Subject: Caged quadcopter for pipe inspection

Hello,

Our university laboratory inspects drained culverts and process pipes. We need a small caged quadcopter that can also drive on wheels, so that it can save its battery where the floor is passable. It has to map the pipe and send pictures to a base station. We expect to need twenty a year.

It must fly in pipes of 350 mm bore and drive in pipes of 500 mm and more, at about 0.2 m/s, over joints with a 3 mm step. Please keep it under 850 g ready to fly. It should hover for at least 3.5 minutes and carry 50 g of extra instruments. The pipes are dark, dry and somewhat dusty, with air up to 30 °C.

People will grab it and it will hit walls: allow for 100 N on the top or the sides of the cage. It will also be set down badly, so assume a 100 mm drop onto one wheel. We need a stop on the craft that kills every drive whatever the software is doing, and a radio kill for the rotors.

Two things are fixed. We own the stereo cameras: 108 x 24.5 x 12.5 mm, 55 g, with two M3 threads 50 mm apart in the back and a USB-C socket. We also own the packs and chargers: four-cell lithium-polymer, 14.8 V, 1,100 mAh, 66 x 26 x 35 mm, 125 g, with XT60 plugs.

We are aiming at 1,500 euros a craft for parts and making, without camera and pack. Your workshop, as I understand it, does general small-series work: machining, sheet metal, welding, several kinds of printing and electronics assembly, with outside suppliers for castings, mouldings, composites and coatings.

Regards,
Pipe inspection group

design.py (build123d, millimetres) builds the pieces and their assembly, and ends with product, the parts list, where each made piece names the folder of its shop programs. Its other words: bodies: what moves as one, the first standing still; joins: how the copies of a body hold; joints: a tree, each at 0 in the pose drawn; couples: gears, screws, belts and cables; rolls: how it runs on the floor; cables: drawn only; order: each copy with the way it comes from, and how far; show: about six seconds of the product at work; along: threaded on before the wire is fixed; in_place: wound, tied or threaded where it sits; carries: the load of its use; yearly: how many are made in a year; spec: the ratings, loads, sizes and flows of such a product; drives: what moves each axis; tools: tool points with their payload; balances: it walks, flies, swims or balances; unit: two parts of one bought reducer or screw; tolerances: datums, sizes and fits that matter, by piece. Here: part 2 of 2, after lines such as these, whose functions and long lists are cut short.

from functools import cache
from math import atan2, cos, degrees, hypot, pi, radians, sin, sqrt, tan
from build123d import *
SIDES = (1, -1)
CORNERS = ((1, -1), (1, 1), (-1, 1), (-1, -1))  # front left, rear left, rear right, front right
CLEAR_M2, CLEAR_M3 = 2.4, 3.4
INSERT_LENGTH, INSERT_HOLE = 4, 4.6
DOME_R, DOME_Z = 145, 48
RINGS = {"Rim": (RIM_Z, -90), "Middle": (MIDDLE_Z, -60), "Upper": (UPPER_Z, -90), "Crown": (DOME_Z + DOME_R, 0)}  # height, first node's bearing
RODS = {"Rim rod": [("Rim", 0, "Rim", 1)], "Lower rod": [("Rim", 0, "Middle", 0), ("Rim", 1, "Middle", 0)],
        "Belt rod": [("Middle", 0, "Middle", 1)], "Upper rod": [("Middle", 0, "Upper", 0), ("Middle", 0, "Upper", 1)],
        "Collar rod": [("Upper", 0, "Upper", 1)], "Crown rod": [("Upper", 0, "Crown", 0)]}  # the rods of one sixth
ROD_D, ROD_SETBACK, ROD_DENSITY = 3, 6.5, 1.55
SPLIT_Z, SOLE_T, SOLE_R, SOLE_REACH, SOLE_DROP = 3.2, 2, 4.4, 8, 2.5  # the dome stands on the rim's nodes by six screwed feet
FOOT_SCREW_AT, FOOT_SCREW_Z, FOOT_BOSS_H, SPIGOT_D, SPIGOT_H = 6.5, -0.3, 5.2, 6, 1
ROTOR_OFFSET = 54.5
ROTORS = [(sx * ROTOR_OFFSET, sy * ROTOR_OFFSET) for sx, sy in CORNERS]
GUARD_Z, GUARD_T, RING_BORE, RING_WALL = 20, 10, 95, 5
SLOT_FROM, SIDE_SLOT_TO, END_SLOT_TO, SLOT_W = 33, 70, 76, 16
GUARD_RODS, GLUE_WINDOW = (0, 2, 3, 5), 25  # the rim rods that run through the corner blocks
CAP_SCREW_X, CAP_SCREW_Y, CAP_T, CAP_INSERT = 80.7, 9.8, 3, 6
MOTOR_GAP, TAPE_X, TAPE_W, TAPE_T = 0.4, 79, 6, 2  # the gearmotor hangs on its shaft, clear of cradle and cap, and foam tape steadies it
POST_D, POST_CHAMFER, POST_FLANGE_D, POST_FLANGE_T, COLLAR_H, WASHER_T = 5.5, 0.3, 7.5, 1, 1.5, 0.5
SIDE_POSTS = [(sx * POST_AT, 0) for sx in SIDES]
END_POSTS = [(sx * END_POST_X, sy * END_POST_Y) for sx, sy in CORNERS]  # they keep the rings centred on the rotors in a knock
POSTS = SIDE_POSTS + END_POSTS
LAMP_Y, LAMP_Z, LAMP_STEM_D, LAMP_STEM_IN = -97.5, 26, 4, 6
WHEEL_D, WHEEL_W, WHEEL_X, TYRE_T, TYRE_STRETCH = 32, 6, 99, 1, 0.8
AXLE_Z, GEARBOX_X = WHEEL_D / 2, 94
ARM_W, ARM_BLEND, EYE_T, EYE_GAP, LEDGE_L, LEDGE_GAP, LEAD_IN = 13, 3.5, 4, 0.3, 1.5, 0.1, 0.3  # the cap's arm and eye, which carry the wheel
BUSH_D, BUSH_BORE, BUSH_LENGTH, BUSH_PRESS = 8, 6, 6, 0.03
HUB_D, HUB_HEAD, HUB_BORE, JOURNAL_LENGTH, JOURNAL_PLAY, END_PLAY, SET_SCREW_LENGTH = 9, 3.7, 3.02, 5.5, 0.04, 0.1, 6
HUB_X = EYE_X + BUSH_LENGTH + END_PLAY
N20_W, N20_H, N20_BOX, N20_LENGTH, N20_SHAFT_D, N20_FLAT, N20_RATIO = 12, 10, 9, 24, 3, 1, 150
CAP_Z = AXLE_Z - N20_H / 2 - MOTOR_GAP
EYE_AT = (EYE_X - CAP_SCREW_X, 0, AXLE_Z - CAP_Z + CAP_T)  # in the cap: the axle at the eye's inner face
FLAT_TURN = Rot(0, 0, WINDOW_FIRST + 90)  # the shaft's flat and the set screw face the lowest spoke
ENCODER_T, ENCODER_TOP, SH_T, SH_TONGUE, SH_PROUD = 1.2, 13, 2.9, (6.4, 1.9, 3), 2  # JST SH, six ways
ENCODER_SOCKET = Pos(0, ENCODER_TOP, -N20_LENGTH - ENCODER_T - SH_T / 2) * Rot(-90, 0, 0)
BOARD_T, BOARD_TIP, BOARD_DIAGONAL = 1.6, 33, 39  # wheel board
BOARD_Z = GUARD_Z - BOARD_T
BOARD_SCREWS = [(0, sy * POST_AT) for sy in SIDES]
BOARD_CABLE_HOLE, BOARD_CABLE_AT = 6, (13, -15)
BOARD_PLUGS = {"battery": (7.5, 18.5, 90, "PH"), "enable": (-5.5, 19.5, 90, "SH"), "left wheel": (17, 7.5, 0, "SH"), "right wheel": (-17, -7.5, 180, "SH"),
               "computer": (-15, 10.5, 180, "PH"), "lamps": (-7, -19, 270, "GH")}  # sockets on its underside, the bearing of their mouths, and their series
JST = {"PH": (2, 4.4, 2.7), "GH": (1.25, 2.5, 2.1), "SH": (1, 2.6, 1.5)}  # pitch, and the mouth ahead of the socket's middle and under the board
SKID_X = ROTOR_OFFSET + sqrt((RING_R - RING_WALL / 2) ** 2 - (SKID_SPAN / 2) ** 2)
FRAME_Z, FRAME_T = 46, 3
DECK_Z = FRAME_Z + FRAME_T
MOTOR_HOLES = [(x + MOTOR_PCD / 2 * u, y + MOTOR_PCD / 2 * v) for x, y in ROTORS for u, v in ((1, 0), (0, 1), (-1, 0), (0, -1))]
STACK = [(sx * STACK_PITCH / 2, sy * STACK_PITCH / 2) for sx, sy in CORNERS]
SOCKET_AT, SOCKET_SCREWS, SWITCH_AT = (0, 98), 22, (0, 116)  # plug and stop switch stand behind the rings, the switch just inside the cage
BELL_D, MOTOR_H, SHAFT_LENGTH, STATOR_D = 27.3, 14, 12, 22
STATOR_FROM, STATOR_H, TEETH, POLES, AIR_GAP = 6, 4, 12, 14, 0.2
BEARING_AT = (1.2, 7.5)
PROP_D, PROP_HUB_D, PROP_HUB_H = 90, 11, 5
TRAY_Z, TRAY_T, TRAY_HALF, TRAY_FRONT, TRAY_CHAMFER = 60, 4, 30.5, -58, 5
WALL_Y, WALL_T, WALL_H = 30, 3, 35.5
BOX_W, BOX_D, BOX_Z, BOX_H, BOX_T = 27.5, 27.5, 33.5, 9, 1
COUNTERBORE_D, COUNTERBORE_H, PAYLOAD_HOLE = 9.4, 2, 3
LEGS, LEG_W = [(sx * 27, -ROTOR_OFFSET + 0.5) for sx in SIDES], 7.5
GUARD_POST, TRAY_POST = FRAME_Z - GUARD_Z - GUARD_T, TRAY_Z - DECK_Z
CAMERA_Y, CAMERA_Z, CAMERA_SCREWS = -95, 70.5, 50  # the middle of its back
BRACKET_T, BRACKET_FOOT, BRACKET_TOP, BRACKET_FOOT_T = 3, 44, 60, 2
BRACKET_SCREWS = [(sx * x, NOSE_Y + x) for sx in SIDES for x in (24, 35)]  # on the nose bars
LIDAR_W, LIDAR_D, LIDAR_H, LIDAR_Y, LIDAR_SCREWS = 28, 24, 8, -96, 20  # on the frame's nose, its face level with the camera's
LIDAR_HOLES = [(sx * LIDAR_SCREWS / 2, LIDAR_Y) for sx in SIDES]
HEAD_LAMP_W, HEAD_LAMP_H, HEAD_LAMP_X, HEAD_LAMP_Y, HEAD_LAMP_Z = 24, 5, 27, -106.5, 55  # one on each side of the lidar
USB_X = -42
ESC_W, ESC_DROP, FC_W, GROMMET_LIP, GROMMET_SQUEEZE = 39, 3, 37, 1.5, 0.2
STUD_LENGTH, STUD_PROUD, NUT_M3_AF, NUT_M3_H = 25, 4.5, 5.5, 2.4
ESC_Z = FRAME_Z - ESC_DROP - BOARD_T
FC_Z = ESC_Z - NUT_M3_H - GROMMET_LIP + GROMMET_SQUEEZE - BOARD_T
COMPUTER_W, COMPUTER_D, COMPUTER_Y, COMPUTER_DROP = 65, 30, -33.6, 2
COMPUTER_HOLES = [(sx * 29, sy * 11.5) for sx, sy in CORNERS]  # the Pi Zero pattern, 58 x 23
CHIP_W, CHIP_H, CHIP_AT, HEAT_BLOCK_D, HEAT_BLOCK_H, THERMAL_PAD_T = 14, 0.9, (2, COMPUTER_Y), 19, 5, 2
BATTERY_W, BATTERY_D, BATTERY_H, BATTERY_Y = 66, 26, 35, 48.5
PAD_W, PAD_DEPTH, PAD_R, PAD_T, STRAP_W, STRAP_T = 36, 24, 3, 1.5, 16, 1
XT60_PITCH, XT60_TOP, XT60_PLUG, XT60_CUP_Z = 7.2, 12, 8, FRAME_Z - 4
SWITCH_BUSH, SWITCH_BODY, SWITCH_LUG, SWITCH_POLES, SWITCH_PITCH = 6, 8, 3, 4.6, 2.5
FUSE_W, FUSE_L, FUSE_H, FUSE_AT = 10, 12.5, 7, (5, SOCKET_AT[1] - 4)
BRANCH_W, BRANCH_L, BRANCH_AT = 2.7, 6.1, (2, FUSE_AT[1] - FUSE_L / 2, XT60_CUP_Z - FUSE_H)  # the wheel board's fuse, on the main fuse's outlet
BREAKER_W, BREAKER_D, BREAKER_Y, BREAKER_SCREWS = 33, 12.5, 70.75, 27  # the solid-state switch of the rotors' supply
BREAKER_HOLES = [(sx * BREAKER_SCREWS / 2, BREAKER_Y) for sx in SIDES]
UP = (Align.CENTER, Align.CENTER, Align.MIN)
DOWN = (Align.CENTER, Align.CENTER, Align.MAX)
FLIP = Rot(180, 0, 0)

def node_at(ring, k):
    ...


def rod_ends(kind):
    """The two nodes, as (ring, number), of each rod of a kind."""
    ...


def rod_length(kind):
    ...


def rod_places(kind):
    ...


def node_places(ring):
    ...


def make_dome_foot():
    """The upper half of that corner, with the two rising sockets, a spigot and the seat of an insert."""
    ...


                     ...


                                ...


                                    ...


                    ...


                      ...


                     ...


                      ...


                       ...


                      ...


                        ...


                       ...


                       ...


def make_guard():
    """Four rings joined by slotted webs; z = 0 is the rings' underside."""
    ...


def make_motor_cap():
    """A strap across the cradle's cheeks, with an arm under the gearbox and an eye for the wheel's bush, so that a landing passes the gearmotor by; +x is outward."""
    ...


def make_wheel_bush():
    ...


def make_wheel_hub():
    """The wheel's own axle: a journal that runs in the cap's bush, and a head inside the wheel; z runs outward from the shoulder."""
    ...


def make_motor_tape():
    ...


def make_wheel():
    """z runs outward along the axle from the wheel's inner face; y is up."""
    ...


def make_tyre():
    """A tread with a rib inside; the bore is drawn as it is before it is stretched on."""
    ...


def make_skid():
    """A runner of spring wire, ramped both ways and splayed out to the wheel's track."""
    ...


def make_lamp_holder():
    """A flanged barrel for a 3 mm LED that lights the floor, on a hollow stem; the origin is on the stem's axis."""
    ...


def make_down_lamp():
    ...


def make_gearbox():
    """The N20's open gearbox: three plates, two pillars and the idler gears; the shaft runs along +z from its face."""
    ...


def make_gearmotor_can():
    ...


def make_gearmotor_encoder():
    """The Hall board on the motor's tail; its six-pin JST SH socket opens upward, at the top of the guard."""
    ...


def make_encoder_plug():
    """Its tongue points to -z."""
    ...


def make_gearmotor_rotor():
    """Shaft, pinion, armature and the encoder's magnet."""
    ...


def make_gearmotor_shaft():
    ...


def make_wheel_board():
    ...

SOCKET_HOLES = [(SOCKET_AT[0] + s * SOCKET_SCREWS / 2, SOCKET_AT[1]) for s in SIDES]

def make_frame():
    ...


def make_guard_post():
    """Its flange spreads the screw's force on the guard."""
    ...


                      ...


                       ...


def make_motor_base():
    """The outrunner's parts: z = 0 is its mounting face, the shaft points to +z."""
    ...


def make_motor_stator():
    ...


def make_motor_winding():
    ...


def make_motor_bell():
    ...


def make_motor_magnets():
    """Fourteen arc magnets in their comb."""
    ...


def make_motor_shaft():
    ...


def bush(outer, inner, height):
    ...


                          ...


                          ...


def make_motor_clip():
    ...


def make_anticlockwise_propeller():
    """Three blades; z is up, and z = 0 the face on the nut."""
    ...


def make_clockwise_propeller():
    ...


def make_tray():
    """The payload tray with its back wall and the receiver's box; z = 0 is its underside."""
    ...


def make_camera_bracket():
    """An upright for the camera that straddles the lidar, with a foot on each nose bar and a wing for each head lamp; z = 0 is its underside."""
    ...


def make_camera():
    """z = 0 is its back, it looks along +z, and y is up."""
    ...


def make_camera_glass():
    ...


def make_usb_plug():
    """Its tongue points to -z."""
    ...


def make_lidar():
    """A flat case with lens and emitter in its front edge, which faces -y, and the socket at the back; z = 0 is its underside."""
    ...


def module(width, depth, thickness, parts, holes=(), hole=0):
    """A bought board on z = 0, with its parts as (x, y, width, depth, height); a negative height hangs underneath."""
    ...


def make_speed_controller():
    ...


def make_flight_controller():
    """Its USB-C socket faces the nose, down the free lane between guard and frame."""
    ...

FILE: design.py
def make_computer():
    processor = (CHIP_AT[0], 0, CHIP_W, CHIP_W, -CHIP_H)
    with BuildPart() as p:
        add(module(COMPUTER_W, COMPUTER_D, BOARD_T, [processor, (-28.5, 0, 8, 9.6, -3.8), (-16, -12, 9, 5, -3), (-16, 12, 14, 5, -3), (21, 0, 7, 10, -1.6)], COMPUTER_HOLES, 2.7))
        with Locations((-COMPUTER_W / 2, 0, -1.9)):
            Box(12, 8.6, 2.8, mode=Mode.SUBTRACT)  # USB-C socket
    return p.part


def make_thermal_pad():
    with BuildPart() as p:
        Box(CHIP_W, CHIP_W, THERMAL_PAD_T, align=UP)
    return p.part


def make_rotor_power_switch():
    """Four MOSFETs and two terminal blocks hang under an aluminium-backed board."""
    transistors = [(x, y, 6, 5, -1) for x in (-3.4, 3.4) for y in (-2.8, 2.8)]
    return module(BREAKER_W, BREAKER_D, BOARD_T, [*transistors, (-9, 0, 3, 9, -2.9), (9, 0, 3, 9, -2.9)], [(x, 0) for x, _ in BREAKER_HOLES], CLEAR_M2)


def make_receiver(): return module(18, 12, 1, [(0, 0, 8, 8, 1), (-6.5, 0, 3, 9, 1.6)])
def make_flow_sensor(): return module(12, 25, 1.5, [(0, 1, 7, 7, 3.2), (0, -7, 6, 4.5, 2), (0, 9.5, 7, 4.5, 3)])
def make_head_lamp(): return module(HEAD_LAMP_W, HEAD_LAMP_H, 1, [(x, 0, 3.5, 3, 0.8) for x in (-7.5, 0, 7.5)])
def make_esc_spacer(): return bush(5.5, 3.2, ESC_DROP)


def make_grommet():
    with BuildPart() as p:
        Cylinder(2, BOARD_T, align=UP)
        with Locations((0, 0, -GROMMET_LIP), (0, 0, BOARD_T)):
            Cylinder(2.9, GROMMET_LIP, align=UP)
        Hole(1.55)
    return p.part


def make_capacitor():
    """Its can lies along +y, below the two cranked legs, whose feet lie on z = 0."""
    with BuildPart() as p:
        with Locations(Plane((0, 3, -5.4), z_dir=(0, 1, 0))):
            Cylinder(4, 16, align=UP)
        with GridLocations(3.5, 0, 2, 1):
            Box(0.8, 0.8, 3, align=DOWN)
            with Locations((0, 1.6, -2.2), (0, -2.1, 0)):
                Box(0.8, 5, 0.8, align=DOWN)
    return p.part


def make_battery():
    with BuildPart() as p:
        Box(BATTERY_W, BATTERY_D, BATTERY_H, align=UP)
        fillet(p.edges(), 2)
    return p.part


def make_battery_pad():
    with BuildPart() as p:
        with BuildSketch():
            RectangleRounded(PAD_W, PAD_DEPTH, PAD_R)
        extrude(amount=PAD_T)
    return p.part


def make_strap():
    """Round the battery and the frame's spine; z = 0 is the frame's underside."""
    height = FRAME_T + PAD_T + BATTERY_H
    with BuildPart() as p:
        with BuildSketch(Plane.YZ):
            with Locations((0, height / 2)):
                RectangleRounded(BATTERY_D + 2 * STRAP_T, height + 2 * STRAP_T, 1.5)
                Rectangle(BATTERY_D, height, mode=Mode.SUBTRACT)
        extrude(amount=STRAP_W / 2, both=True)
    return p.part


def make_power_socket():
    """A panel XT60; z = 0 is its flange's underside."""
    with BuildPart() as p:
        with BuildSketch():
            SlotOverall(SOCKET_SCREWS + 6, 8.2)
            with GridLocations(SOCKET_SCREWS, 0, 2, 1):
                Circle(CLEAR_M2 / 2, mode=Mode.SUBTRACT)
        extrude(amount=2)
        with Locations((0, 0, -FRAME_T - 1)):
            Box(15.5, 8, XT60_TOP + FRAME_T + 1, align=UP)
            with GridLocations(XT60_PITCH, 0, 2, 1):
                Cylinder(2.1, 3, align=DOWN)
        with Locations((0, 0, 4.5)):
            Box(13.6, 6.2, 8, align=UP, mode=Mode.SUBTRACT)
    return p.part


def make_power_plug():
    with BuildPart() as p:
        Box(15.5, 8, XT60_PLUG, align=UP)
        Box(13.64, 6.24, 7.3, align=DOWN)
    return p.part


def make_main_fuse():
    with BuildPart() as p:
        Box(FUSE_W, FUSE_L, FUSE_H, align=DOWN)
        fillet(p.edges().filter_by(Axis.Y), 0.8)
    return p.part


def make_branch_fuse():
    with BuildPart() as p:
        Box(BRANCH_W, BRANCH_L, BRANCH_W, align=DOWN)
    return p.part


def make_arming_switch():
    """A sub-miniature toggle; z = 0 is the shoulder under its bush."""
    with BuildPart() as p:
        Box(9.2, 8.2, SWITCH_BODY, align=DOWN)
        with Locations((0, 0, -SWITCH_BODY)), GridLocations(SWITCH_POLES, SWITCH_PITCH, 2, 3):
            Box(1.5, 0.6, SWITCH_LUG, align=DOWN)
        Cylinder(2.5, SWITCH_BUSH, align=UP)
        with Locations((0, 0, SWITCH_BUSH - 1)):
            Cone(0.8, 1.2, 8, rotation=(8, 0, 0), align=UP)
    return p.part


# ---------------------------------------------------------------- fasteners

def screw(d, length, head_d, head_h, key, domed=False):
    with BuildPart() as p:
        Cylinder(head_d / 2, head_h, align=UP)
        fillet(p.edges().sort_by(Axis.Z)[-1], head_h * 0.85 if domed else 0.15)
        with BuildSketch(Plane.XY.offset(head_h)):
            RegularPolygon(key / 2, 6, major_radius=False)
        extrude(amount=-0.55 * head_h, mode=Mode.SUBTRACT)
        Cylinder(d / 2, length, align=DOWN)
        chamfer(p.edges().sort_by(Axis.Z)[0], 0.12 * d)
    return p.part


def button_m3(length): return screw(3, length, 5.7, 1.65, 2, domed=True)
def cap_m2(length): return screw(2, length, 3.8, 2, 1.5)


def make_washer(): return bush(7, 3.2, WASHER_T)


def make_insert(d, length=INSERT_LENGTH):
    with BuildPart() as p:
        Cylinder(d / 2 + 0.5, length, align=DOWN)
        Hole(d / 2)
    return p.part


def set_screw(d, length, key):
    with BuildPart() as p:
        Cylinder(d / 2, length, align=DOWN)
        chamfer(p.edges().sort_by(Axis.Z)[0], 0.12 * d)
        with BuildSketch():
            RegularPolygon(key / 2, 6, major_radius=False)
        extrude(amount=-0.6 * d, mode=Mode.SUBTRACT)
    return p.part


def stud(d, length):
    with BuildPart() as p:
        Cylinder(d / 2, length, align=DOWN)
        chamfer(p.edges().filter_by(GeomType.CIRCLE), 0.12 * d)
    return p.part


def lock_nut(d, flats, height, collar):
    with BuildPart() as p:
        with BuildSketch():
            RegularPolygon(flats / 2, 6, major_radius=False)
        extrude(amount=height)
        with Locations((0, 0, height)):
            Cone(0.47 * flats, 0.4 * flats, collar, align=UP)
        Hole(d / 2)
    return p.part


def nut(d, flats, height):
    with BuildPart() as p:
        with BuildSketch():
            RegularPolygon(flats / 2, 6, major_radius=False, rotation=30)
            Circle(d / 2, mode=Mode.SUBTRACT)
        extrude(amount=height)
    return p.part


# ---------------------------------------------------------------- places

MOTORS = [Pos(x, y, FRAME_Z) * FLIP for x, y in ROTORS]
PROP_Z = FRAME_Z - MOTOR_H - PROP_HUB_H
AXLES = [Rot(0, 0, turn) * Plane((GEARBOX_X, 0, AXLE_Z), x_dir=(0, 1, 0), z_dir=(1, 0, 0)).location for turn in (0, 180)]
WHEELS = [axle * Pos(0, 0, WHEEL_X - GEARBOX_X) for axle in AXLES]
HUBS = [axle * Pos(0, 0, HUB_X - GEARBOX_X) * FLAT_TURN for axle in AXLES]
CAP_SCREWS = [(sx * CAP_SCREW_X, sy * CAP_SCREW_Y) for sx, sy in CORNERS]
CAMERA_PLACE = Pos(0, CAMERA_Y, CAMERA_Z) * Rot(90, 0, 0)
COMPUTER_Z = TRAY_Z - COMPUTER_DROP - BOARD_T
BATTERY_Z = DECK_Z + PAD_T
SKIDS = [Pos(sx * SKID_X, sy * ROTOR_OFFSET, GUARD_Z) * Rot(0, 0, 90 - 90 * sx) for sx, sy in CORNERS]
FOOT_SCREWS = [place * Pos(0, FOOT_SCREW_AT) for place in node_places("Rim")]


def at(places, z, turn=Location()):
    return [Pos(x, y, z) * turn for x, y in places]


def copies(piece, places):
    return [place * piece for place in places]


if __name__ == "__main__":
    assembly = Compound(children=[
        Pos(0, 0, GUARD_Z) * make_guard(),  # Guard-1
        Pos(0, 0, FRAME_Z) * make_frame(),  # Frame-1
        Pos(0, 0, TRAY_Z) * make_tray(),  # Tray-1
        *copies(make_rim_node(), node_places("Rim")[0::3]),  # Rim node
        *copies(make_clockwise_ramp_node(), node_places("Rim")[1::3]),  # Clockwise ramp node
        *copies(make_anticlockwise_ramp_node(), node_places("Rim")[2::3]),  # Anticlockwise ramp node
        *copies(make_middle_node(), node_places("Middle")),  # Middle node
        *copies(make_upper_node(), node_places("Upper")),  # Upper node
        *copies(make_crown_node(), node_places("Crown")),  # Crown node
        *copies(make_dome_foot(), node_places("Rim")),  # Dome foot
        *copies(make_insert(2), [place * Pos(0, 0, SPLIT_Z - SPIGOT_H) * FLIP for place in FOOT_SCREWS]),  # Foot insert
        *copies(cap_m2(6), [place * Pos(0, 0, FOOT_SCREW_Z) * FLIP for place in FOOT_SCREWS]),  # Foot screw
        *copies(make_rim_rod(), rod_places("Rim rod")),  # Rim rod
        *copies(make_lower_rod(), rod_places("Lower rod")),  # Lower rod
        *copies(make_belt_rod(), rod_places("Belt rod")),  # Belt rod
        *copies(make_upper_rod(), rod_places("Upper rod")),  # Upper rod
        *copies(make_collar_rod(), rod_places("Collar rod")),  # Collar rod
        *copies(make_crown_rod(), rod_places("Crown rod")),  # Crown rod
        *copies(make_motor_base(), MOTORS),  # Motor base
        *copies(make_motor_stator(), MOTORS),  # Motor stator
        *copies(make_motor_winding(), MOTORS),  # Motor winding
        *copies(make_motor_bell(), MOTORS),  # Motor bell
        *copies(make_motor_magnets(), MOTORS),  # Motor magnets
        *copies(make_motor_shaft(), MOTORS),  # Motor shaft
        *copies(make_motor_clip(), [m * Pos(0, 0, BEARING_AT[0] - 0.6) for m in MOTORS]),  # Motor clip
        *copies(make_bearing_outer(), [m * Pos(0, 0, z) for m in MOTORS for z in BEARING_AT]),  # Motor bearing outer
        *copies(make_bearing_inner(), [m * Pos(0, 0, z) for m in MOTORS for z in BEARING_AT]),  # Motor bearing inner
        *copies(cap_m2(6), at(MOTOR_HOLES, DECK_Z)),  # Motor screw
        *copies(make_clockwise_propeller(), at(ROTORS[0::2], PROP_Z)),  # Clockwise propeller
        *copies(make_anticlockwise_propeller(), at(ROTORS[1::2], PROP_Z)),  # Anticlockwise propeller
        *copies(lock_nut(5, 8, 4.7, 1.5), at(ROTORS, PROP_Z, FLIP)),  # Propeller nut
        *copies(make_gearbox(), AXLES),  # Gearbox
        *copies(make_gearmotor_can(), AXLES),  # Gearmotor can
        *copies(make_gearmotor_encoder(), AXLES),  # Gearmotor encoder
        *copies(make_encoder_plug(), [axle * ENCODER_SOCKET for axle in AXLES]),  # Encoder plug
        *copies(make_gearmotor_rotor(), AXLES),  # Gearmotor rotor
        *copies(make_gearmotor_shaft(), [axle * FLAT_TURN for axle in AXLES]),  # Gearmotor shaft
        *copies(make_motor_tape(), at([(s * TAPE_X, 0) for s in SIDES], AXLE_Z + N20_H / 2)),  # Motor tape
        *copies(make_motor_cap(), [Rot(0, 0, turn) * Pos(CAP_SCREW_X, 0, CAP_Z - CAP_T) for turn in (0, 180)]),  # Motor cap
        *copies(make_insert(3, CAP_INSERT), at(CAP_SCREWS, CAP_Z, FLIP)),  # Cap insert
        *copies(button_m3(8), at(CAP_SCREWS, CAP_Z - CAP_T, FLIP)),  # Cap screw
        *copies(make_wheel_bush(), [axle * Pos(0, 0, EYE_GAP) for axle in AXLES]),  # Wheel bush
        *copies(make_wheel_hub(), HUBS),  # Wheel hub
        *copies(make_wheel(), WHEELS),  # Wheel
        *copies(make_tyre(), WHEELS),  # Tyre
        *copies(set_screw(2, SET_SCREW_LENGTH, 0.9), [hub * Pos(0, N20_FLAT + SET_SCREW_LENGTH, HUB_HEAD / 2) * Rot(-90, 0, 0) for hub in HUBS]),  # Set screw
        Pos(0, 0, BOARD_Z) * make_wheel_board(),  # Wheel board-1
        Pos(0, 0, BOARD_Z) * FLIP * make_flow_sensor(),  # Flow sensor-1
        *copies(make_insert(3), at(BOARD_SCREWS, GUARD_Z, FLIP)),  # Board insert
        *copies(button_m3(6), at(BOARD_SCREWS, BOARD_Z, FLIP)),  # Board screw
        *copies(make_skid(), SKIDS),  # Skid
        *copies(make_guard_post(), at(POSTS, FRAME_Z - GUARD_POST)),  # Guard post
        *copies(button_m3(16), at(SIDE_POSTS, BOARD_Z, FLIP) + at(END_POSTS, GUARD_Z, FLIP)),  # Guard screw
        *copies(button_m3(8), at(POSTS, DECK_Z)),  # Frame screw
        Pos(0, LAMP_Y, LAMP_Z) * make_lamp_holder(),  # Lamp holder-1
        Pos(0, LAMP_Y, LAMP_Z - 0.5) * make_down_lamp(),  # Down lamp-1
        Pos(0, 0, ESC_Z) * make_speed_controller(),  # Speed controller-1
        Pos(0, ESC_W / 2 - 0.5, ESC_Z) * make_capacitor(),  # Capacitor-1
        Pos(0, 0, FC_Z) * make_flight_controller(),  # Flight controller-1
        *copies(make_esc_spacer(), at(STACK, FRAME_Z - ESC_DROP)),  # Short spacer
        *copies(nut(3, NUT_M3_AF, NUT_M3_H), at(STACK, ESC_Z, FLIP)),  # Stack nut
        *copies(make_grommet(), at(STACK, FC_Z)),  # Grommet
        *copies(lock_nut(3, NUT_M3_AF, NUT_M3_H, 1.6), at(STACK, FC_Z - GROMMET_LIP + GROMMET_SQUEEZE, FLIP)),  # Stack lock nut
        *copies(stud(3, STUD_LENGTH), at(STACK, DECK_Z + STUD_PROUD)),  # Stack screw
        *copies(make_tray_post(), at(STACK, DECK_Z)),  # Tray post
        *copies(button_m3(6), at(STACK, TRAY_Z + TRAY_T - COUNTERBORE_H)),  # Tray screw
        *copies(make_insert(3), at(LEGS, DECK_Z, FLIP)),  # Leg insert
        *copies(button_m3(8), at(LEGS, FRAME_Z, FLIP)),  # Leg screw
        Pos(0, COMPUTER_Y, COMPUTER_Z) * make_computer(),  # Computer-1
        *copies(make_insert(2), at(COMPUTER_HOLES, COMPUTER_Z + BOARD_T, Pos(0, COMPUTER_Y) * FLIP)),  # Computer insert
        *copies(cap_m2(5), at(COMPUTER_HOLES, COMPUTER_Z, Pos(0, COMPUTER_Y) * FLIP)),  # Computer screw
        Pos(*CHIP_AT, DECK_Z) * make_heat_block(),  # Heat block-1
        Pos(*CHIP_AT, DECK_Z + HEAT_BLOCK_H) * make_thermal_pad(),  # Thermal pad-1
        Pos(*CHIP_AT, FRAME_Z - WASHER_T) * make_washer(),  # Block washer-1
        Pos(*CHIP_AT, FRAME_Z - WASHER_T) * FLIP * button_m3(8),  # Block screw-1
        Pos(0, WALL_Y - BOX_D + 9, TRAY_Z + BOX_Z + BOX_T) * make_receiver(),  # Receiver-1
        Pos(0, 0, DECK_Z) * make_camera_bracket(),  # Camera bracket-1
        *copies(button_m3(5), at(BRACKET_SCREWS, DECK_Z + BRACKET_FOOT_T)),  # Bracket screw
        CAMERA_PLACE * make_camera(),  # Camera-1
        CAMERA_PLACE * make_camera_glass(),  # Camera glass-1
        *copies(button_m3(6), [CAMERA_PLACE * Pos(s * CAMERA_SCREWS / 2, 0, -BRACKET_T) * FLIP for s in SIDES]),  # Camera screw
        *copies(make_usb_plug(), [CAMERA_PLACE * Pos(USB_X, 0, 0) * FLIP, Plane((-COMPUTER_W / 2, COMPUTER_Y, COMPUTER_Z - 1.9), x_dir=(0, 1, 0), z_dir=(-1, 0, 0)).location]),  # USB plug
        *copies(make_head_lamp(), at([(s * HEAD_LAMP_X, HEAD_LAMP_Y) for s in SIDES], HEAD_LAMP_Z, Rot(90, 0, 0))),  # Head lamp
        Pos(0, LIDAR_Y, DECK_Z) * make_lidar(),  # Lidar-1
        *copies(cap_m2(6), at(LIDAR_HOLES, FRAME_Z, FLIP)),  # Lidar screw
        Pos(0, BATTERY_Y, DECK_Z) * make_battery_pad(),  # Battery pad-1
        Pos(0, BATTERY_Y, BATTERY_Z) * make_battery(),  # Battery-1
        Pos(0, BATTERY_Y, FRAME_Z) * make_strap(),  # Strap-1
        Pos(*SOCKET_AT, DECK_Z) * make_power_socket(),  # Power socket-1
        Pos(*SOCKET_AT, DECK_Z + XT60_TOP) * make_power_plug(),  # Power plug-1
        *copies(cap_m2(5), at(SOCKET_HOLES, DECK_Z + 2)),  # Socket screw
        Pos(*FUSE_AT, XT60_CUP_Z) * make_main_fuse(),  # Main fuse-1
        Pos(BRANCH_AT) * make_branch_fuse(),  # Branch fuse-1
        Pos(0, BREAKER_Y, FRAME_Z - BOARD_T) * make_rotor_power_switch(),  # Rotor power switch-1
        *copies(cap_m2(5), at(BREAKER_HOLES, FRAME_Z - BOARD_T, FLIP)),  # Power switch screw
        Pos(*SWITCH_AT, FRAME_Z) * make_arming_switch(),  # Arming switch-1
        Pos(*SWITCH_AT, DECK_Z) * nut(5, 7, 2),  # Switch nut-1
    ])


# ---------------------------------------------------------------- product

def named(piece, *numbers):
    return [f"{piece}-{n}" for n in numbers]


def every(piece, count):
    return named(piece, *range(1, count + 1))


def made(name, material, finish):
    return {name: {"folder": name.lower().replace(" ", "_"), "material": material, "finish": finish}}


def tapped(d, pitch, places, z0, z1):
    return [{"male": False, "d": d, "pitch": pitch, "from": [x, y, z0], "to": [x, y, z1]} for x, y in places]


def put(names, way, travel):
    return {"put": names, "from": list(way), "travel": travel}


def along(names, *moves):
    return {"put": names, "path": [list(move) for move in moves]}


RIM_NODES = ("Rim node", "Clockwise ramp node", "Anticlockwise ramp node")  # in turn round the rim, from the nose


def node_name(node):
    ring, k = node
    return f"{RIM_NODES[k % 3]}-{k // 3 + 1}" if ring == "Rim" else f"{ring} node-{k + 1}"


def dome_part(node):
    """The copy that takes the dome's rods at a node: on the rim, that is the foot."""
    return f"Dome foot-{node[1] + 1}" if node[0] == "Rim" else node_name(node)


ABOVE, BELOW, AHEAD, BEHIND = (0, 0, 1), (0, 0, -1), (0, -1, 0), (0, 1, 0)
WHITE, BLACK = "#f4f3f6 plastic", "#151517 plastic"
ROTOR_NAMES = ("front left rotor", "rear left rotor", "rear right rotor", "front right rotor")
WHEEL_NAMES = ("left wheel", "right wheel")
PROPELLERS = ("Clockwise propeller-1", "Anticlockwise propeller-1", "Clockwise propeller-2", "Anticlockwise propeller-2")
MOTOR = "brushless outrunner motor 2204, 2900 rpm/V, 16.8 V, 18 A peak, M5 shaft"
GEARMOTOR = "N20 DC motor 6 V, 0.7 A stall, with 150:1 spur gearbox and Hall encoder"
CAMERA = "stereo fisheye tracking camera 108 x 24.5, USB 5 V 1.5 W"
NODES = [(ring, k) for ring in RINGS for k in range(len(node_places(ring)))]
ROD_COPIES = [(f"{kind}-{n + 1}", a, b) for kind in RODS for n, (a, b) in enumerate(rod_ends(kind))]
RIM_RODS = [rod for rod in ROD_COPIES if rod[2][0] == "Rim"]
DOME_RODS = [rod for rod in ROD_COPIES if rod not in RIM_RODS]
DOME_OPENING = 0.22  # the share by which the dome grows until its shortest rod is out of both sockets


def motor_fixed(n):
    return [f"Motor {part}-{n}" for part in ("base", "stator", "winding")] + named("Motor bearing outer", 2 * n - 1, 2 * n)


def motor_turning(n):
    return [f"Motor {part}-{n}" for part in ("bell", "magnets", "shaft", "clip")] + named("Motor bearing inner", 2 * n - 1, 2 * n)


def rim_steps():
    """Round the guard: each rod goes in through one node, and the next node is pushed onto its end. The dome, screwed on dry, holds the rim true while it cures."""
    back = [(node_at("Rim", k) - node_at("Rim", k + 1)).normalized() for k in range(6)]
    steps = [put(["Rim rod-6"], back[5], 140), put([node_name(("Rim", 5))], back[5], 15)]
    for k in range(5):
        steps += [put([node_name(("Rim", k))], -back[k - 1], 15), put([f"Rim rod-{k + 1}"], back[k], 145)]
    return steps


def dome_steps():
    """On the bench. Opened out evenly from its centre, the net keeps every rod in line with its two sockets: so a jig holds the nodes apart on radial slides,
    the rods are laid between them with epoxy on their ends, and the slides close together until all rods are home."""
    outward = lambda place: place - Vector(0, 0, DOME_Z)
    opened = {dome_part(node): list(outward(node_at(*node)) * DOME_OPENING) for node in NODES}
    steps = [{"put": list(opened)}]
    for name, a, b in reversed(DOME_RODS):
        middle = outward((node_at(*a) + node_at(*b)) / 2)
        steps.append({**put([name], middle.normalized(), 50), "aside": dict(opened)})
        opened[name] = list(middle * DOME_OPENING)
    return [*steps, put(every("Foot insert", 6), BELOW, 8)]


def cable(d, colour, points, first, last):
    """A lead on the airframe through these points; it leaves its first terminal along first, and meets the other along last."""
    points = [Vector(p) for p in points]
    ways = [Vector(first), *((b - a).normalized() + (c - b).normalized() for a, b, c in zip(points, points[1:], points[2:])), Vector(last)]
    return {"d": d, "finish": f"{colour} plastic", "through": [["airframe", list(p), list(w.normalized())] for p, w in zip(points, ways)]}


def phase_wires(sx, sy):
    """Three wires from a stator, under its arm, to the pads on the speed controller's edge."""
    under = FRAME_Z - 0.8
    arm = lambda back, k, z: (sx * (ROTOR_OFFSET - back + k), sy * (ROTOR_OFFSET - back - k), z)
    return [cable(1.3, "white", [arm(4.8, k, FRAME_Z - STATOR_FROM + 2), arm(8, k, under - 0.8), arm(13, k, under), arm(26, k, under),
                                 (sx * (23 + 1.4 * k), sy * (18.5 - 1.5 * k), under - 0.3), (sx * (ESC_W / 2 - 1), sy * (7.5 - 3 * k), ESC_Z + BOARD_T + 0.6)],
                  (-sx, -sy, 1), (-sx / 2, -sy, -0.2)) for k in (-1, 0, 1)]


def socket_mouth(plug, beside=0):
    """Where a lead leaves its socket under the wheel board, so many pitches beside the middle, and the way that it points."""
    x, y, bearing, series = BOARD_PLUGS[plug]
    pitch, reach, drop = JST[series]
    way = Vector(cos(radians(bearing)), sin(radians(bearing)))
    return Vector(x, y, BOARD_Z - drop) + way * reach + Vector(-way.Y, way.X) * beside * pitch, way


def board_lead(d, colour, plug, beside, points, last):
    mouth, way = socket_mouth(plug, beside)
    return cable(d, colour, [mouth, *points], way, last)

def battery_leads(colour, side):
    """From the pack's right end to its plug, from the fuse or the socket under the tail to the power switch, and on to the speed controller."""
    x, y, top, under = side * XT60_PITCH / 2, SOCKET_AT[1], DECK_Z + XT60_TOP + XT60_PLUG, FRAME_Z - BOARD_T - 1.5
    end, loop = -BATTERY_W / 2, 12 + 2 * side
    start = (x, FUSE_AT[1] - FUSE_L / 2, XT60_CUP_Z - FUSE_H / 2) if side > 0 else (x, y - 2.1, XT60_CUP_Z - 1)
    return [cable(3, colour, [(end, BATTERY_Y - 2 * side, 77), (end - loop, BATTERY_Y + 10, 78), (end - loop + 6, 76 + 2 * side, top + 11 + 2 * side), (x - 12, y - 4, top + 13 + 2 * side), (x, y, top)], (-1, 0, 0), BELOW),
            cable(3, colour, [start, (x, BREAKER_Y + BREAKER_D / 2, under)], (0, -1, 0.2), (0, -1, 0.3)),
            cable(3, colour, [(x, BREAKER_Y - BREAKER_D / 2, under), (x, 42, under - 0.2), (side * 2.7, ESC_W / 2, ESC_Z + BOARD_T / 2)], AHEAD, AHEAD)]


def supply_lead(colour, side, points, last):
    """One core of the wheel board's supply, up through the slot of the rear web."""
    return board_lead(1.2, colour, "battery", -side / 2, [(6.5 + 0.8 * side, 30, 15.9), (2.8 + 0.7 * side, 37.5, 19.5), (0.3 + 0.65 * side, 46, 25.5), (0.65 * side, 57, 28.5), *points], last)


def lamp_leads(pin, level, points):
    """A pair from the wheel board's lamp socket, up into the slot of the front web and along it at that level."""
    way = ((pin - 5.5, -29, 16.9), (0.85 * pin - 2.4, -35.5, 18.5), (0.4 * pin - 0.3, -43, level - 0.8), (0, -ROTOR_OFFSET, level), *points)
    return [board_lead(0.8, colour, "lamps", pin + 0.5 * s, [(x + 0.45 * s, y, z) for x, y, z in way], AHEAD) for colour, s in (("white", 1), ("light grey", -1))]


def head_lamp_leads(side):
    """Up through the frame's front window and round the camera bracket."""
    return lamp_leads(2 * side, 27.2 + 0.6 * side, [(side * 1.2, -63 + 1.5 * side, 32), (side * 9, -66, 44), (side * 16, -71, 52.5), (side * 25, -82, HEAD_LAMP_Z), (side * HEAD_LAMP_X, -96, HEAD_LAMP_Z),
                                                    (side * HEAD_LAMP_X, HEAD_LAMP_Y, HEAD_LAMP_Z)])


def wheel_leads(side, plug):
    """The motor's pair and the encoder's four-core lead, from the wheel board up into the slot of the side web, along it, and down onto the encoder's plug."""
    top = (AXLES[0] * ENCODER_SOCKET * Pos(0, 0, SH_PROUD)).position
    way = ((28.5, 6, 16.8), (36, 2.8, 17.6), (43, 0.6, 22), (ROTOR_OFFSET - 1, 0, 26), (top.X - 8.5, 0, top.Z + 0.5), (top.X - 3.8, 0, top.Z + 4), tuple(top))
    return [board_lead(d, colour, plug, beside, [(side * x, side * (y + beside), z) for x, y, z in way], BELOW)
            for d, colour, beside in ((0.8, "white", 1.05), (1.2, "white", 0), (0.8, "light grey", -1.05))]


def receiver_lead(side, points, first):
    """Up behind the tray's wall and through the gap in the back of the box."""
    way = ((15.5, 28, 48), (15, 33, 56), (14, 34.2, 64), (11, 34.2, 87), (6.5, 34.4, 94.5), (5, 31, 97.2), (5, 24, 96), (5, WALL_Y - BOX_D + 15, TRAY_Z + BOX_Z + BOX_T + 0.7))
    return cable(1, "white", [*points, *((side * x, y, z) for x, y, z in way)], first, AHEAD)


FC_PLUGS_Z, HEADER_Z, BREAKER_PLUGS_Z = FC_Z - 1.5, COMPUTER_Z - 1.5, FRAME_Z - BOARD_T - 1.5
SWITCH_LUGS = [(SWITCH_AT[0] + s * SWITCH_POLES / 2, SWITCH_AT[1] - SWITCH_PITCH, FRAME_Z - SWITCH_BODY - SWITCH_LUG / 2) for s in (-1, 1)]

product = {
    "name": "Caged air-and-ground pipe inspection quadcopter",
    "yearly": 20,
    "balances": True,  # it flies; on the ground it stands on its wheels and the front or the rear pair of skids
    "pieces": {
        **made("Guard", "PETG", WHITE),
        **made("Frame", "aluminium 6061-T6", "white paint"),
        **{k: v for name in ("Tray", "Camera bracket", "Lamp holder", "Wheel", "Dome foot", *RIM_NODES[1:], *(f"{ring} node" for ring in RINGS)) for k, v in made(name, "PA12", WHITE).items()},
        **{kind: {"bought": f"pultruded carbon-fibre rod {ROD_D} x {rod_length(kind):g}, cut to length", "finish": "#39393d plastic", "material": "carbon fibre",
                  "grams": round(pi / 4 * ROD_D ** 2 * rod_length(kind) * ROD_DENSITY / 1000, 2)} for kind in RODS},
        **made("Motor cap", "aluminium 6061-T6", "aluminium"),
        "Wheel hub": {"folder": "wheel_hub", "material": "stainless steel 303", "finish": "stainless steel",
                      "threads": [{"male": False, "d": 2, "pitch": 0.4, "from": [0, HUB_D / 2, HUB_HEAD / 2], "to": [0, HUB_BORE / 2, HUB_HEAD / 2]}]},
        **made("Guard post", "aluminium 6061-T6", "aluminium"),
        **made("Tray post", "aluminium 6061-T6", "aluminium"),
        **made("Heat block", "aluminium 6061-T6", "aluminium"),
        **made("Skid", "stainless spring steel 301", "stainless steel"),
        **made("Battery pad", "rubber NR", "black rubber"),
        **made("Wheel board", "FR4", "white plastic"),
        "Motor base": {"bought": MOTOR, "finish": BLACK, "material": "aluminium", "grams": 1.2, "threads": tapped(2, 0.4, [(x - ROTORS[0][0], y - ROTORS[0][1]) for x, y in MOTOR_HOLES[:4]], 0, 3)},
        "Motor stator": {"bought": MOTOR, "finish": BLACK, "material": "steel", "grams": 4.8},
        "Motor winding": {"bought": MOTOR, "finish": "copper", "material": "copper", "grams": 3.6},
        "Motor bell": {"bought": MOTOR, "finish": BLACK, "material": "aluminium", "grams": 3.6},
        "Motor magnets": {"bought": MOTOR, "finish": "blackened steel", "material": "steel", "grams": 3.2},
        "Motor shaft": {"bought": MOTOR, "finish": "blackened steel", "material": "steel", "grams": 1.8, "threads": [{"male": True, "d": 5, "pitch": 0.8, "from": [0, 0, MOTOR_H + 2], "to": [0, 0, MOTOR_H + SHAFT_LENGTH]}]},
        "Motor clip": {"bought": MOTOR, "finish": "blackened steel", "material": "steel", "grams": 0.1},
        "Motor bearing outer": {"bought": MOTOR, "finish": "steel", "material": "steel", "grams": 0.3},
        "Motor bearing inner": {"bought": MOTOR, "finish": "steel", "material": "steel", "grams": 0.15},
        "Clockwise propeller": {"bought": "three-blade propeller 90 mm, clockwise, 5 mm bore", "finish": "clear", "material": "PC", "grams": 1.8},
        "Anticlockwise propeller": {"bought": "three-blade propeller 90 mm, anticlockwise, 5 mm bore", "finish": "clear", "material": "PC", "grams": 1.8},
        "Propeller nut": {"bought": "ISO7040 M5", "finish": "blackened steel"},
        "Gearbox": {"bought": GEARMOTOR, "finish": "#55627a paint", "material": "brass", "grams": 3},
        "Gearmotor can": {"bought": GEARMOTOR, "finish": "steel", "material": "steel", "grams": 3.5},
        "Gearmotor encoder": {"bought": GEARMOTOR, "finish": "#2c6f96 plastic", "material": "FR4", "grams": 1},
        "Gearmotor rotor": {"bought": GEARMOTOR, "finish": "blackened steel", "material": "steel", "grams": 2.3},
        "Gearmotor shaft": {"bought": GEARMOTOR, "finish": "blackened steel", "material": "steel", "grams": 1.2},
        "Wheel bush": {"bought": f"oil-filled sintered bronze bush {BUSH_BORE} x {BUSH_D} x {BUSH_LENGTH}", "finish": "bronze", "material": "sintered bronze", "grams": 0.9},
        "Motor tape": {"bought": f"double-sided foam tape {TAPE_W} x {TAPE_W} x {TAPE_T}", "finish": WHITE, "material": "foam", "grams": 0.02},
        "Tyre": {"bought": "silicone tyre 32 x 6 with an inner rib", "finish": WHITE, "material": "silicone", "grams": 1},
        "Speed controller": {"bought": "four-in-one brushless speed controller 45 A, 4S, 30.5 x 30.5", "finish": "#c9ccd2 plastic", "material": "FR4", "grams": 13},
        "Capacitor": {"bought": "low-ESR electrolytic capacitor 470 uF 25 V", "finish": BLACK, "material": "aluminium", "grams": 1.6},
        "Flight controller": {"bought": "flight controller with gyro and barometer, 30.5 x 30.5, 16.8 V 1.5 W", "finish": "#c9ccd2 plastic", "material": "FR4", "grams": 9},
        "Computer": {"bought": "single-board computer 65 x 30 with Wi-Fi, 5 V 4 W", "finish": "#b9bcc4 plastic", "material": "FR4", "grams": 13},
        "Thermal pad": {"bought": "soft thermal gap pad 14 x 14 x 2, 6 W/mK, adhesive on one side", "finish": "#b9bcc4 plastic", "material": "silicone", "grams": 1.2},
        "Receiver": {"bought": "2.4 GHz radio receiver with chip aerial, 5 V 0.3 W, on foam tape", "finish": BLACK, "material": "FR4", "grams": 1},
        "Flow sensor": {"bought": "optical-flow and range sensor, 5 V 0.2 W, on foam tape", "finish": BLACK, "material": "FR4", "grams": 2},
        "Camera": {"bought": CAMERA, "finish": "#858ba6 paint", "material": "aluminium", "grams": 50, "threads": tapped(3, 0.5, [(s * CAMERA_SCREWS / 2, 0) for s in SIDES], 0, 4.5)},
        "Camera glass": {"bought": CAMERA, "finish": "#b9c0d4 plastic", "material": "glass", "grams": 5},
        "Lidar": {"bought": "solid-state 3D time-of-flight lidar, 100 x 100 points, 60 x 45 deg, flat case, 5 V 1.5 W", "finish": "#e3e5ee plastic", "material": "aluminium", "grams": 11, "threads": tapped(2, 0.4, [(s * LIDAR_SCREWS / 2, 0) for s in SIDES], 0, 4.5)},
        "USB plug": {"bought": "USB-C plug of the camera's lead", "finish": BLACK, "material": "PVC", "grams": 1.5},
        "Head lamp": {"bought": "white LED bar 5 V 0.5 W, on thermal tape", "finish": WHITE, "material": "aluminium", "grams": 0.4},
        "Encoder plug": {"bought": "JST SH plug, six ways, of the wheel's lead", "finish": WHITE, "material": "PA6", "grams": 0.1},
        "Down lamp": {"bought": "white LED lamp 3 mm with resistor, 5 V 0.1 W", "finish": "clear", "material": "acrylic", "grams": 0.2},
        "Battery": {"bought": "lithium-polymer battery pack 4S 14.8 V 1100 mAh 75C, with balance lead", "finish": "#e3e5ee plastic", "material": "PVC", "grams": 125},
        "Strap": {"bought": "hook-and-loop battery strap 16 wide", "finish": "#e3e5ee plastic", "material": "fabric", "grams": 3},
        "Power socket": {"bought": "XT60 panel socket 60 A", "finish": "yellow plastic", "material": "PA6", "grams": 4.5},
        "Power plug": {"bought": "XT60 plug 60 A of the battery's lead", "finish": "yellow plastic", "material": "PA6", "grams": 3.5},
        "Main fuse": {"bought": "high-current fuse 60 A 32 V, 12.5 x 10 x 7, with solder ends", "finish": BLACK, "material": "PA6", "grams": 2},
        "Branch fuse": {"bought": "fast fuse 3 A 125 V, 6.1 x 2.7 x 2.7, with solder ends", "finish": WHITE, "material": "ceramic", "grams": 0.1},
        "Rotor power switch": {"bought": "solid-state anti-spark power switch 80 A 25 V, with inputs for a stop switch and a radio channel, and a 5 V outlet", "finish": "#c9ccd2 plastic", "material": "FR4", "grams": 4},
        "Arming switch": {"bought": "sub-miniature two-pole toggle switch, bush M5 x 0.5, 30 V 1 A", "finish": "#c9ccd2 plastic", "material": "PA6", "grams": 2.5,
                          "threads": [{"male": True, "d": 5, "pitch": 0.5, "from": [0, 0, 0], "to": [0, 0, SWITCH_BUSH]}]},
        "Switch nut": {"bought": "panel nut M5 x 0.5, 7 across flats", "finish": "steel", "material": "brass", "grams": 0.4, "threads": tapped(5, 0.5, [(0, 0)], 0, 2)},
        "Short spacer": {"bought": "nylon spacer 3.2 x 5.5 x 3", "finish": WHITE, "material": "PA6", "grams": 0.05},
        "Grommet": {"bought": "M3 damping grommet for a 4 mm hole", "finish": WHITE, "material": "silicone", "grams": 0.08},
        "Set screw": {"bought": f"ISO4026 M2x{SET_SCREW_LENGTH}"},
        "Stack screw": {"bought": f"ROD M3x{STUD_LENGTH}", "finish": "steel"},
        "Stack nut": {"bought": "ISO4032 M3"},
        "Stack lock nut": {"bought": "ISO10511 M3"},
        "Block washer": {"bought": "ISO7089 M3"},
        **{name: {"bought": "INSERT M3x4"} for name in ("Leg insert", "Board insert")},
        **{name: {"bought": "INSERT M2x4"} for name in ("Computer insert", "Foot insert")},
        "Cap insert": {"bought": f"INSERT M3x{CAP_INSERT}"},
        **{name: {"bought": "ISO4762 M2x6", "finish": "steel"} for name in ("Motor screw", "Lidar screw", "Foot screw")},
        **{name: {"bought": "ISO4762 M2x5", "finish": "steel"} for name in ("Computer screw", "Socket screw", "Power switch screw")},
        "Guard screw": {"bought": "ISO7380 M3x16", "finish": "steel"},
        **{name: {"bought": "ISO7380 M3x8", "finish": "steel"} for name in ("Frame screw", "Leg screw", "Block screw", "Cap screw")},
        **{name: {"bought": "ISO7380 M3x6", "finish": "steel"} for name in ("Camera screw", "Tray screw", "Board screw")},
        "Bracket screw": {"bought": "ISO7380 M3x5", "finish": "steel"},
    },
    "bodies": {
        "airframe": ["Guard-1", "Frame-1"],
        **{name: [*motor_turning(n), PROPELLERS[n - 1], f"Propeller nut-{n}"] for n, name in enumerate(ROTOR_NAMES, 1)},
        **{name: [f"{part}-{n}" for part in ("Gearmotor shaft", "Wheel hub", "Wheel", "Tyre", "Set screw")] for n, name in enumerate(WHEEL_NAMES, 1)},
        **{f"{name} armature": [f"Gearmotor rotor-{n}"] for n, name in enumerate(WHEEL_NAMES, 1)},
    },
    # Screws into metal get medium threadlocker; those that squeeze nylon or PETG are drawn to 0.15 N m (M3) or 0.05 N m (M2)
    # The stack's screws are studs, locked in the frame by the tray's posts. Plain nuts clamp the speed controller; the lock nuts are run on only until each grommet is 0.4 shorter
    "joins": [
        *[[name, node_name(end), "glue"] for name, *ends in RIM_RODS for end in ends],  # gap-filling epoxy
        *[[name, dome_part(end), "glue"] for name, *ends in DOME_RODS for end in ends],
        *[[skid, "Guard-1", "glue"] for skid in every("Skid", 4)],
        *[[f"Rim rod-{k + 1}", "Guard-1", "glue"] for k in GUARD_RODS],
        ["Lamp holder-1", "Guard-1", "glue"], ["Down lamp-1", "Lamp holder-1", "glue"], ["Battery pad-1", "Frame-1", "glue"],
        *[[insert, "Guard-1", "press"] for insert in every("Cap insert", 4) + every("Board insert", 2)],  # knurled and melted in
        *[[f"Foot insert-{n}", f"Dome foot-{n}", "press"] for n in range(1, 7)],  # knurled and melted in
        *[[insert, "Tray-1", "press"] for insert in every("Computer insert", 4) + every("Leg insert", 2)],  # knurled and melted in
        *[[f"Wheel bush-{n}", f"Motor cap-{n}", "press"] for n in (1, 2)],  # flush with the eye's inner face, on a mandrel that sizes its bore last
        *[[f"Wheel hub-{n}", f"Wheel-{n}", "glue"] for n in (1, 2)],  # epoxy, with the set screw's holes in line
        *[[f"Motor tape-{n}", other, "glue"] for n in (1, 2) for other in ("Guard-1", f"Gearmotor can-{n}")],  # its own adhesive, which peels for service
        *[[f"Tyre-{n}", f"Wheel-{n}", "press"] for n in (1, 2)],  # stretched over the lips into the groove
        *[[lamp, "Camera bracket-1", "glue"] for lamp in every("Head lamp", 2)], ["Thermal pad-1", "Heat block-1", "glue"],  # their own adhesive
        ["Flow sensor-1", "Wheel board-1", "glue"], ["Receiver-1", "Tray-1", "glue"],  # double-sided tape
        ["Capacitor-1", "Speed controller-1", "solder"], ["Main fuse-1", "Power socket-1", "solder"], ["Branch fuse-1", "Main fuse-1", "solder"],
        ["Strap-1", "Battery-1", "tie"], ["Strap-1", "Frame-1", "tie"],  # drawn tight and shut by hook and loop
        ["Power plug-1", "Power socket-1", "press"], ["USB plug-1", "Camera-1", "press"], ["USB plug-2", "Computer-1", "press"],  # held by sprung contacts and pulled by hand
        *[[f"Encoder plug-{n}", f"Gearmotor encoder-{n}", "press"] for n in (1, 2)],  # likewise
    ],
    "joints": [
        *[{"name": name, "type": "hinge", "on": "airframe", "moves": name, "at": [x, y, FRAME_Z], "axis": [0, 0, 1]} for name, (x, y) in zip(ROTOR_NAMES, ROTORS)],
        *[{"name": name + part, "type": "hinge", "on": "airframe", "moves": name + part, "at": [side * GEARBOX_X, 0, AXLE_Z], "axis": [1, 0, 0]}
          for name, side in zip(WHEEL_NAMES, SIDES) for part in ("", " armature")],
    ],
    "couples": [{"follows": f"{name} armature", "drive": name, "ratio": N20_RATIO, "between": [f"Gearmotor rotor-{n}", f"Gearmotor shaft-{n}"], "unit": True} for n, name in enumerate(WHEEL_NAMES, 1)],
    "drives": [
        *[{"joint": name, "by": [f"Motor stator-{n}", f"Motor magnets-{n}"], "rated": 0.025, "peak": 0.055, "speed": 35000 * 6} for n, name in enumerate(ROTOR_NAMES, 1)],
        *[{"joint": name, "by": [f"Gearbox-{n}", f"Gearmotor shaft-{n}"], "rated": 0.04, "peak": 0.12, "speed": 150 * 6} for n, name in enumerate(WHEEL_NAMES, 1)],
    ],
    "rolls": {"along": [0, -1, 0], "wheels": [[name, f"Tyre-{n}"] for n, name in enumerate(WHEEL_NAMES, 1)]},
    "tools": [{"on": "Tray-1", "at": [0, 0, TRAY_Z + TRAY_T], "payload_kg": 0.05}],
    # Rails
    #   14.8 V (16.8 full), 14 A in hover and 47 A at full throttle: battery > XT60, which is the isolator > 60 A fuse > 80 A power switch > 14 AWG pair > speed controller and its capacitor
    #   the pack has no protection board: the flight controller warns at 3.5 V a cell and lands at 3.3 V; the wheel board cuts the wheels at 12 V,
    #     and the 5 V rail only after half a second under 10.3 V, well below the 11.2 V to which a spent pack sags at full throttle
    #   14.8 V, 0.1 A: speed controller > ribbon > flight controller, whose own 5 V feeds the flow sensor
    #   5 V, 0.06 A, unswitched: power switch > receiver
    #   14.8 V, 1.3 A, unswitched: main fuse > 3 A branch fuse, which guards the lead and its plug > 24 AWG pair > wheel board, with 2 A at its inlet
    #   5 V, 2 A: wheel board > computer, and through it camera (USB) and lidar, 1.4 A; the three lamps, 0.22 A, by a transistor on the wheel board
    #   6 V, 2 A: wheel board > its dual H-bridge > gearmotors, 0.7 A each when stalled; 3.3 V for their encoders
    # Drives and inputs
    #   rotors: one 45 A channel of the speed controller each, three 22 AWG wires under the arm, 18 A peak; commanded by the flight controller over the ribbon
    #   wheels: one H-bridge each, a six-wire lead for motor and encoder; the wheel board's controller counts, and talks to the computer
    #   plugs on the wheel board: each fits only its own socket, but for the two wheels', which have one pin-out; the lamps' six ways are JST GH, the wheels' JST SH
    #   receiver, flow sensor and computer: a serial port of the flight controller each
    #   stop: one pole of the arming switch on the tail holds the power switch on, the other keeps the H-bridges awake; off, or with a broken lead, all six drives are dead
    #     whatever the controllers do, and the computer runs on. The receiver's kill channel opens the power switch too, by a lead of its own
    "cables": [
        *[wire for sx, sy in CORNERS for wire in phase_wires(sx, sy)],
        *battery_leads("red", 1), *battery_leads("black", -1),
        *wheel_leads(1, "left wheel"), *wheel_leads(-1, "right wheel"),
        cable(1, "white", [(18.2, 3, ESC_Z - 1.5), (20.3, 3, 39.1), (21.1, 3, 37.2), (20.2, 3, 35.4), (17.7, 3, FC_PLUGS_Z)], (1, 0, 0), (-1, 0, 0)),  # ribbon
        supply_lead("red", 1, [(1.6, 73, 33), Vector(BRANCH_AT) - Vector(0, BRANCH_L / 2, BRANCH_W / 2)], BEHIND),
        supply_lead("black", -1, [(-1, 68, 35), (-2, 74, FRAME_Z - BOARD_T - 1)], ABOVE),
        board_lead(2, "white", "computer", 0, [(-29, 7.5, 15.6), (-36, 2.8, 19.8), (-37, 1.5, 30), (-33.5, -6, 40), (-29, -13.5, 48), (-26.5, -18.5, 52), (-23, -22.5, HEADER_Z - 0.4)], (1, -0.6, 0.4)),  # its supply and serial line
        cable(1, "white", [(-17.7, -3, FC_PLUGS_Z), (-23, -6, 36), (-26, -12, 43), (-25.5, -13.5, 50), (-24.5, -17, 54), (-23, -20, HEADER_Z)], (-1, 0, 0), (1, -1, 0)),  # flight controller to computer
        receiver_lead(-1, [(-17.7, 3, FC_PLUGS_Z), (-23.5, 7, 35.5), (-26, 15, 38), (-20, 25, 41)], (-1, 0, 0)),  # receiver to flight controller
        receiver_lead(1, [(9, BREAKER_Y - 4.5, BREAKER_PLUGS_Z), (10, 50, 42.5), (13, 36, 42), (15, 30, 43.5)], AHEAD),  # its supply and kill channel
        cable(1, "white", [(17.7, -4, FC_PLUGS_Z), (21.2, -5.5, 32), (18, -9, 26.5), (*BOARD_CABLE_AT, BOARD_Z + 1), (9, -16.5, 15.3), (3.5, -15.5, 15.3), (1, -11.7, 15.3)], (1, 0, 0), BEHIND),  # flow sensor
        cable(1, "white", [SWITCH_LUGS[0], (-8, 106, 37), (-13.5, 90, 39), (-14, 80, 41), (-9, BREAKER_Y + 4.5, BREAKER_PLUGS_Z)], AHEAD, (1, -1, 0.3)),  # arming switch, first pole
        board_lead(1, "white", "enable", 0, [(-5, 30, 16.9), (-2.5, 37.5, 19.5), (0, 48, 23), (0, 62, 25), (-1, 73, 30.5), (-2, 84, 32.2), (-1, 102, 33), SWITCH_LUGS[1]], (0, 1, 0.3)),  # second pole
        *lamp_leads(0, LAMP_Z - 1.5, [(0, -END_SLOT_TO + 3, LAMP_Z), (0, LAMP_Y + 4, LAMP_Z), (0, LAMP_Y + 1, LAMP_Z)]),  # down lamp
        *head_lamp_leads(1), *head_lamp_leads(-1),
        cable(3, "black", [(-COMPUTER_W / 2 - 9, COMPUTER_Y, COMPUTER_Z - 1.9), (-53.5, -46, 57), (-47, -68, 66), (USB_X, CAMERA_Y + 9, CAMERA_Z)], (-1, 0, 0), AHEAD),  # camera
        cable(1.2, "white", [(0, LIDAR_Y + LIDAR_D / 2 + 2, DECK_Z + LIDAR_H / 2), (-2, -70, 54), (-13, -58, 54.7), (-16, -48.1, HEADER_Z)], BEHIND, BEHIND),  # lidar
    ],
    "order": [
        {"put": ["Guard-1"]},
        put(every("Cap insert", 4) + every("Board insert", 2), BELOW, 8),
        *rim_steps(),
        put(every("Skid", 4), BELOW, 10),
        put(every("Motor tape", 2), BELOW, 15),
        *[put([f"{part}-{n}" for part in ("Gearbox", "Gearmotor can", "Gearmotor encoder", "Gearmotor rotor", "Gearmotor shaft")], BELOW, 25) for n in (1, 2)],
        *[step for n, side in enumerate(SIDES, 1) for step in (
            {"group": f"cap {n}", "steps": [{"put": [f"Motor cap-{n}"]}, put([f"Wheel bush-{n}"], (side, 0, 0), 8)]},
            along([f"@cap {n}"], (side * 11, 0, 0), (0, 0, -25)))],
        put(every("Cap screw", 4), BELOW, 10),
        put(every("Encoder plug", 2), ABOVE, 8),
        *[step for n, side in enumerate(SIDES, 1) for step in (
            {"group": f"wheel {n}", "steps": [{"put": [f"Wheel-{n}"]}, put([f"Wheel hub-{n}"], (-side, 0, 0), 8)]},
            along([f"@wheel {n}"], (side * 11, 0, 0), (0, 0, -35)),
            put([f"Set screw-{n}"], Plane(HUBS[n - 1]).y_dir, 16),
            along([f"Tyre-{n}"], (side * 8, 0, 0), (0, 0, -35)))],
        {"group": "lamp", "steps": [{"put": ["Lamp holder-1"]}, put(["Down lamp-1"], BELOW, 10)]},
        put(["@lamp"], AHEAD, 10),
        # The deck is built and wired whole on the bench, where the flight controller's sockets lie open
        {"group": "deck", "steps": [
            {"put": ["Frame-1"]},
            *[put(motor_fixed(n) + motor_turning(n), BELOW, 10) for n in (1, 2, 3, 4)],
            put(every("Motor screw", 16), ABOVE, 10),
            put(["Power socket-1"], ABOVE, 12),
            put(every("Socket screw", 2), ABOVE, 16),
            put(["Main fuse-1"], BELOW, 10),
            put(["Branch fuse-1"], BELOW, 10),
            put(["Rotor power switch-1"], BELOW, 10),
            put(every("Power switch screw", 2), BELOW, 10),
            put(["Arming switch-1"], BELOW, 16),
            put(["Switch nut-1"], ABOVE, 14),
            put(["Heat block-1"], ABOVE, 8),
            put(["Block washer-1"], BELOW, 8),
            put(["Block screw-1"], BELOW, 12),
            put(["Thermal pad-1"], ABOVE, 8),
            put(["Lidar-1"], ABOVE, 10),
            put(every("Lidar screw", 2), BELOW, 10),
            put(every("Stack screw", 4), BELOW, 12),
            put(every("Tray post", 4), ABOVE, 8),
            put(every("Short spacer", 4), BELOW, 20),
            {"group": "speed controller", "steps": [{"put": ["Speed controller-1"]}, put(["Capacitor-1"], BELOW, 10)]},
            put(["@speed controller"], BELOW, 20),
            put(every("Stack nut", 4), BELOW, 16),
            {"group": "flight controller", "steps": [{"put": ["Flight controller-1"]}, put(every("Grommet", 4), BELOW, 8)]},
            put(["@flight controller"], BELOW, 15),
            put(every("Stack lock nut", 4), BELOW, 10),
            put(every("Guard post", 6), BELOW, 20),
            put(every("Frame screw", 6), ABOVE, 12),
            {"group": "sensor head", "steps": [
                {"put": ["Camera bracket-1"]},
                put(every("Head lamp", 2), AHEAD, 8),
                put(["Camera-1", "Camera glass-1"], AHEAD, 10),
                put(every("Camera screw", 2), BEHIND, 10)]},
            put(["@sensor head"], ABOVE, 15),
            put(every("Bracket screw", 4), ABOVE, 10),
            {"group": "tray", "steps": [
                {"put": ["Tray-1"]},
                put(every("Computer insert", 4) + every("Leg insert", 2), BELOW, 8),
                put(["Computer-1"], BELOW, 15),
                put(every("Computer screw", 4), BELOW, 10),
                put(["Receiver-1"], ABOVE, 12)]},
            put(["@tray"], ABOVE, 30),
            along(every("Tray screw", 4), (0, 0, 14), (0, -20, 0), (0, 0, 40)),
            put(every("Leg screw", 2), BELOW, 12),
            put(["USB plug-1"], BEHIND, 8),
            put(["USB plug-2"], (-1, 0, 0), 8),
            put(["Battery pad-1"], ABOVE, 10)]},
        put(["@deck"], ABOVE, 40),
        put(named("Guard screw", 3, 4, 5, 6), BELOW, 25),
        # The leads come down through the webs' slots, and are plugged into the wheel board from underneath
        put(["Wheel board-1"], BELOW, 20),
        put(named("Guard screw", 1, 2) + every("Board screw", 2), BELOW, 25),
        put(["Flow sensor-1"], BELOW, 10),
        # Six screws hold the dome, which lifts straight off for service
        {"group": "dome", "steps": dome_steps()},
        put(["@dome"], ABOVE, 100),
        put(every("Foot screw", 6), BELOW, 12),
        along(["Battery-1"], (0, 0, 2), (0, 5.5, 0), (190, 0, 0)),
        {"put": ["Strap-1"], "in_place": "threaded"},
        put(["Power plug-1"], ABOVE, 10),
        put(list(PROPELLERS), BELOW, 25),
        put(every("Propeller nut", 4), BELOW, 10),
    ],
    "show": [
        {"light": True, "seconds": 0.5},
        {"move": {"roll": 200}, "seconds": 1.8},
        {"move": {"roll": 0}, "seconds": 1.5},
        {"move": {name: (-1) ** n * 2160 for n, name in enumerate(ROTOR_NAMES, 1)}, "seconds": 2.5, "steady": True},
    ],
    "tolerances": {"Motor cap": {"general": "ISO 2768-mK", "datums": [[0, 0, CAP_T], list(EYE_AT)],  # the ledge lies close under the gearbox without bearing on it
                                 "features": [{"at": [EYE_AT[0] - LEDGE_L / 2, 0, CAP_T + MOTOR_GAP - LEDGE_GAP], "place": 0.04}]}},
    "carries": [{"on": ["Tray-1"], "newtons": 0.5}],
    "spec": {"grams": 720, "volts": 14.8, "watts": 200, "run_hours": 0.068,
             "loads": [*[{"on": f"Motor base-{n}", "newtons": 4.1, "way": [0, 0, 1]} for n in (1, 2, 3, 4)],  # full thrust
                       {"on": "Crown node-1", "newtons": 100, "way": [0, 0, -1]}, {"on": "Middle node-2", "newtons": 100, "way": [-1, 0, 0]},  # a hand, or a knock on the pipe's wall
                       {"on": "Clockwise ramp node-1", "newtons": 100, "way": [-1, 0, 0]}, {"on": "Belt rod-6", "newtons": 100, "way": [0, 1, 0]}]},
}
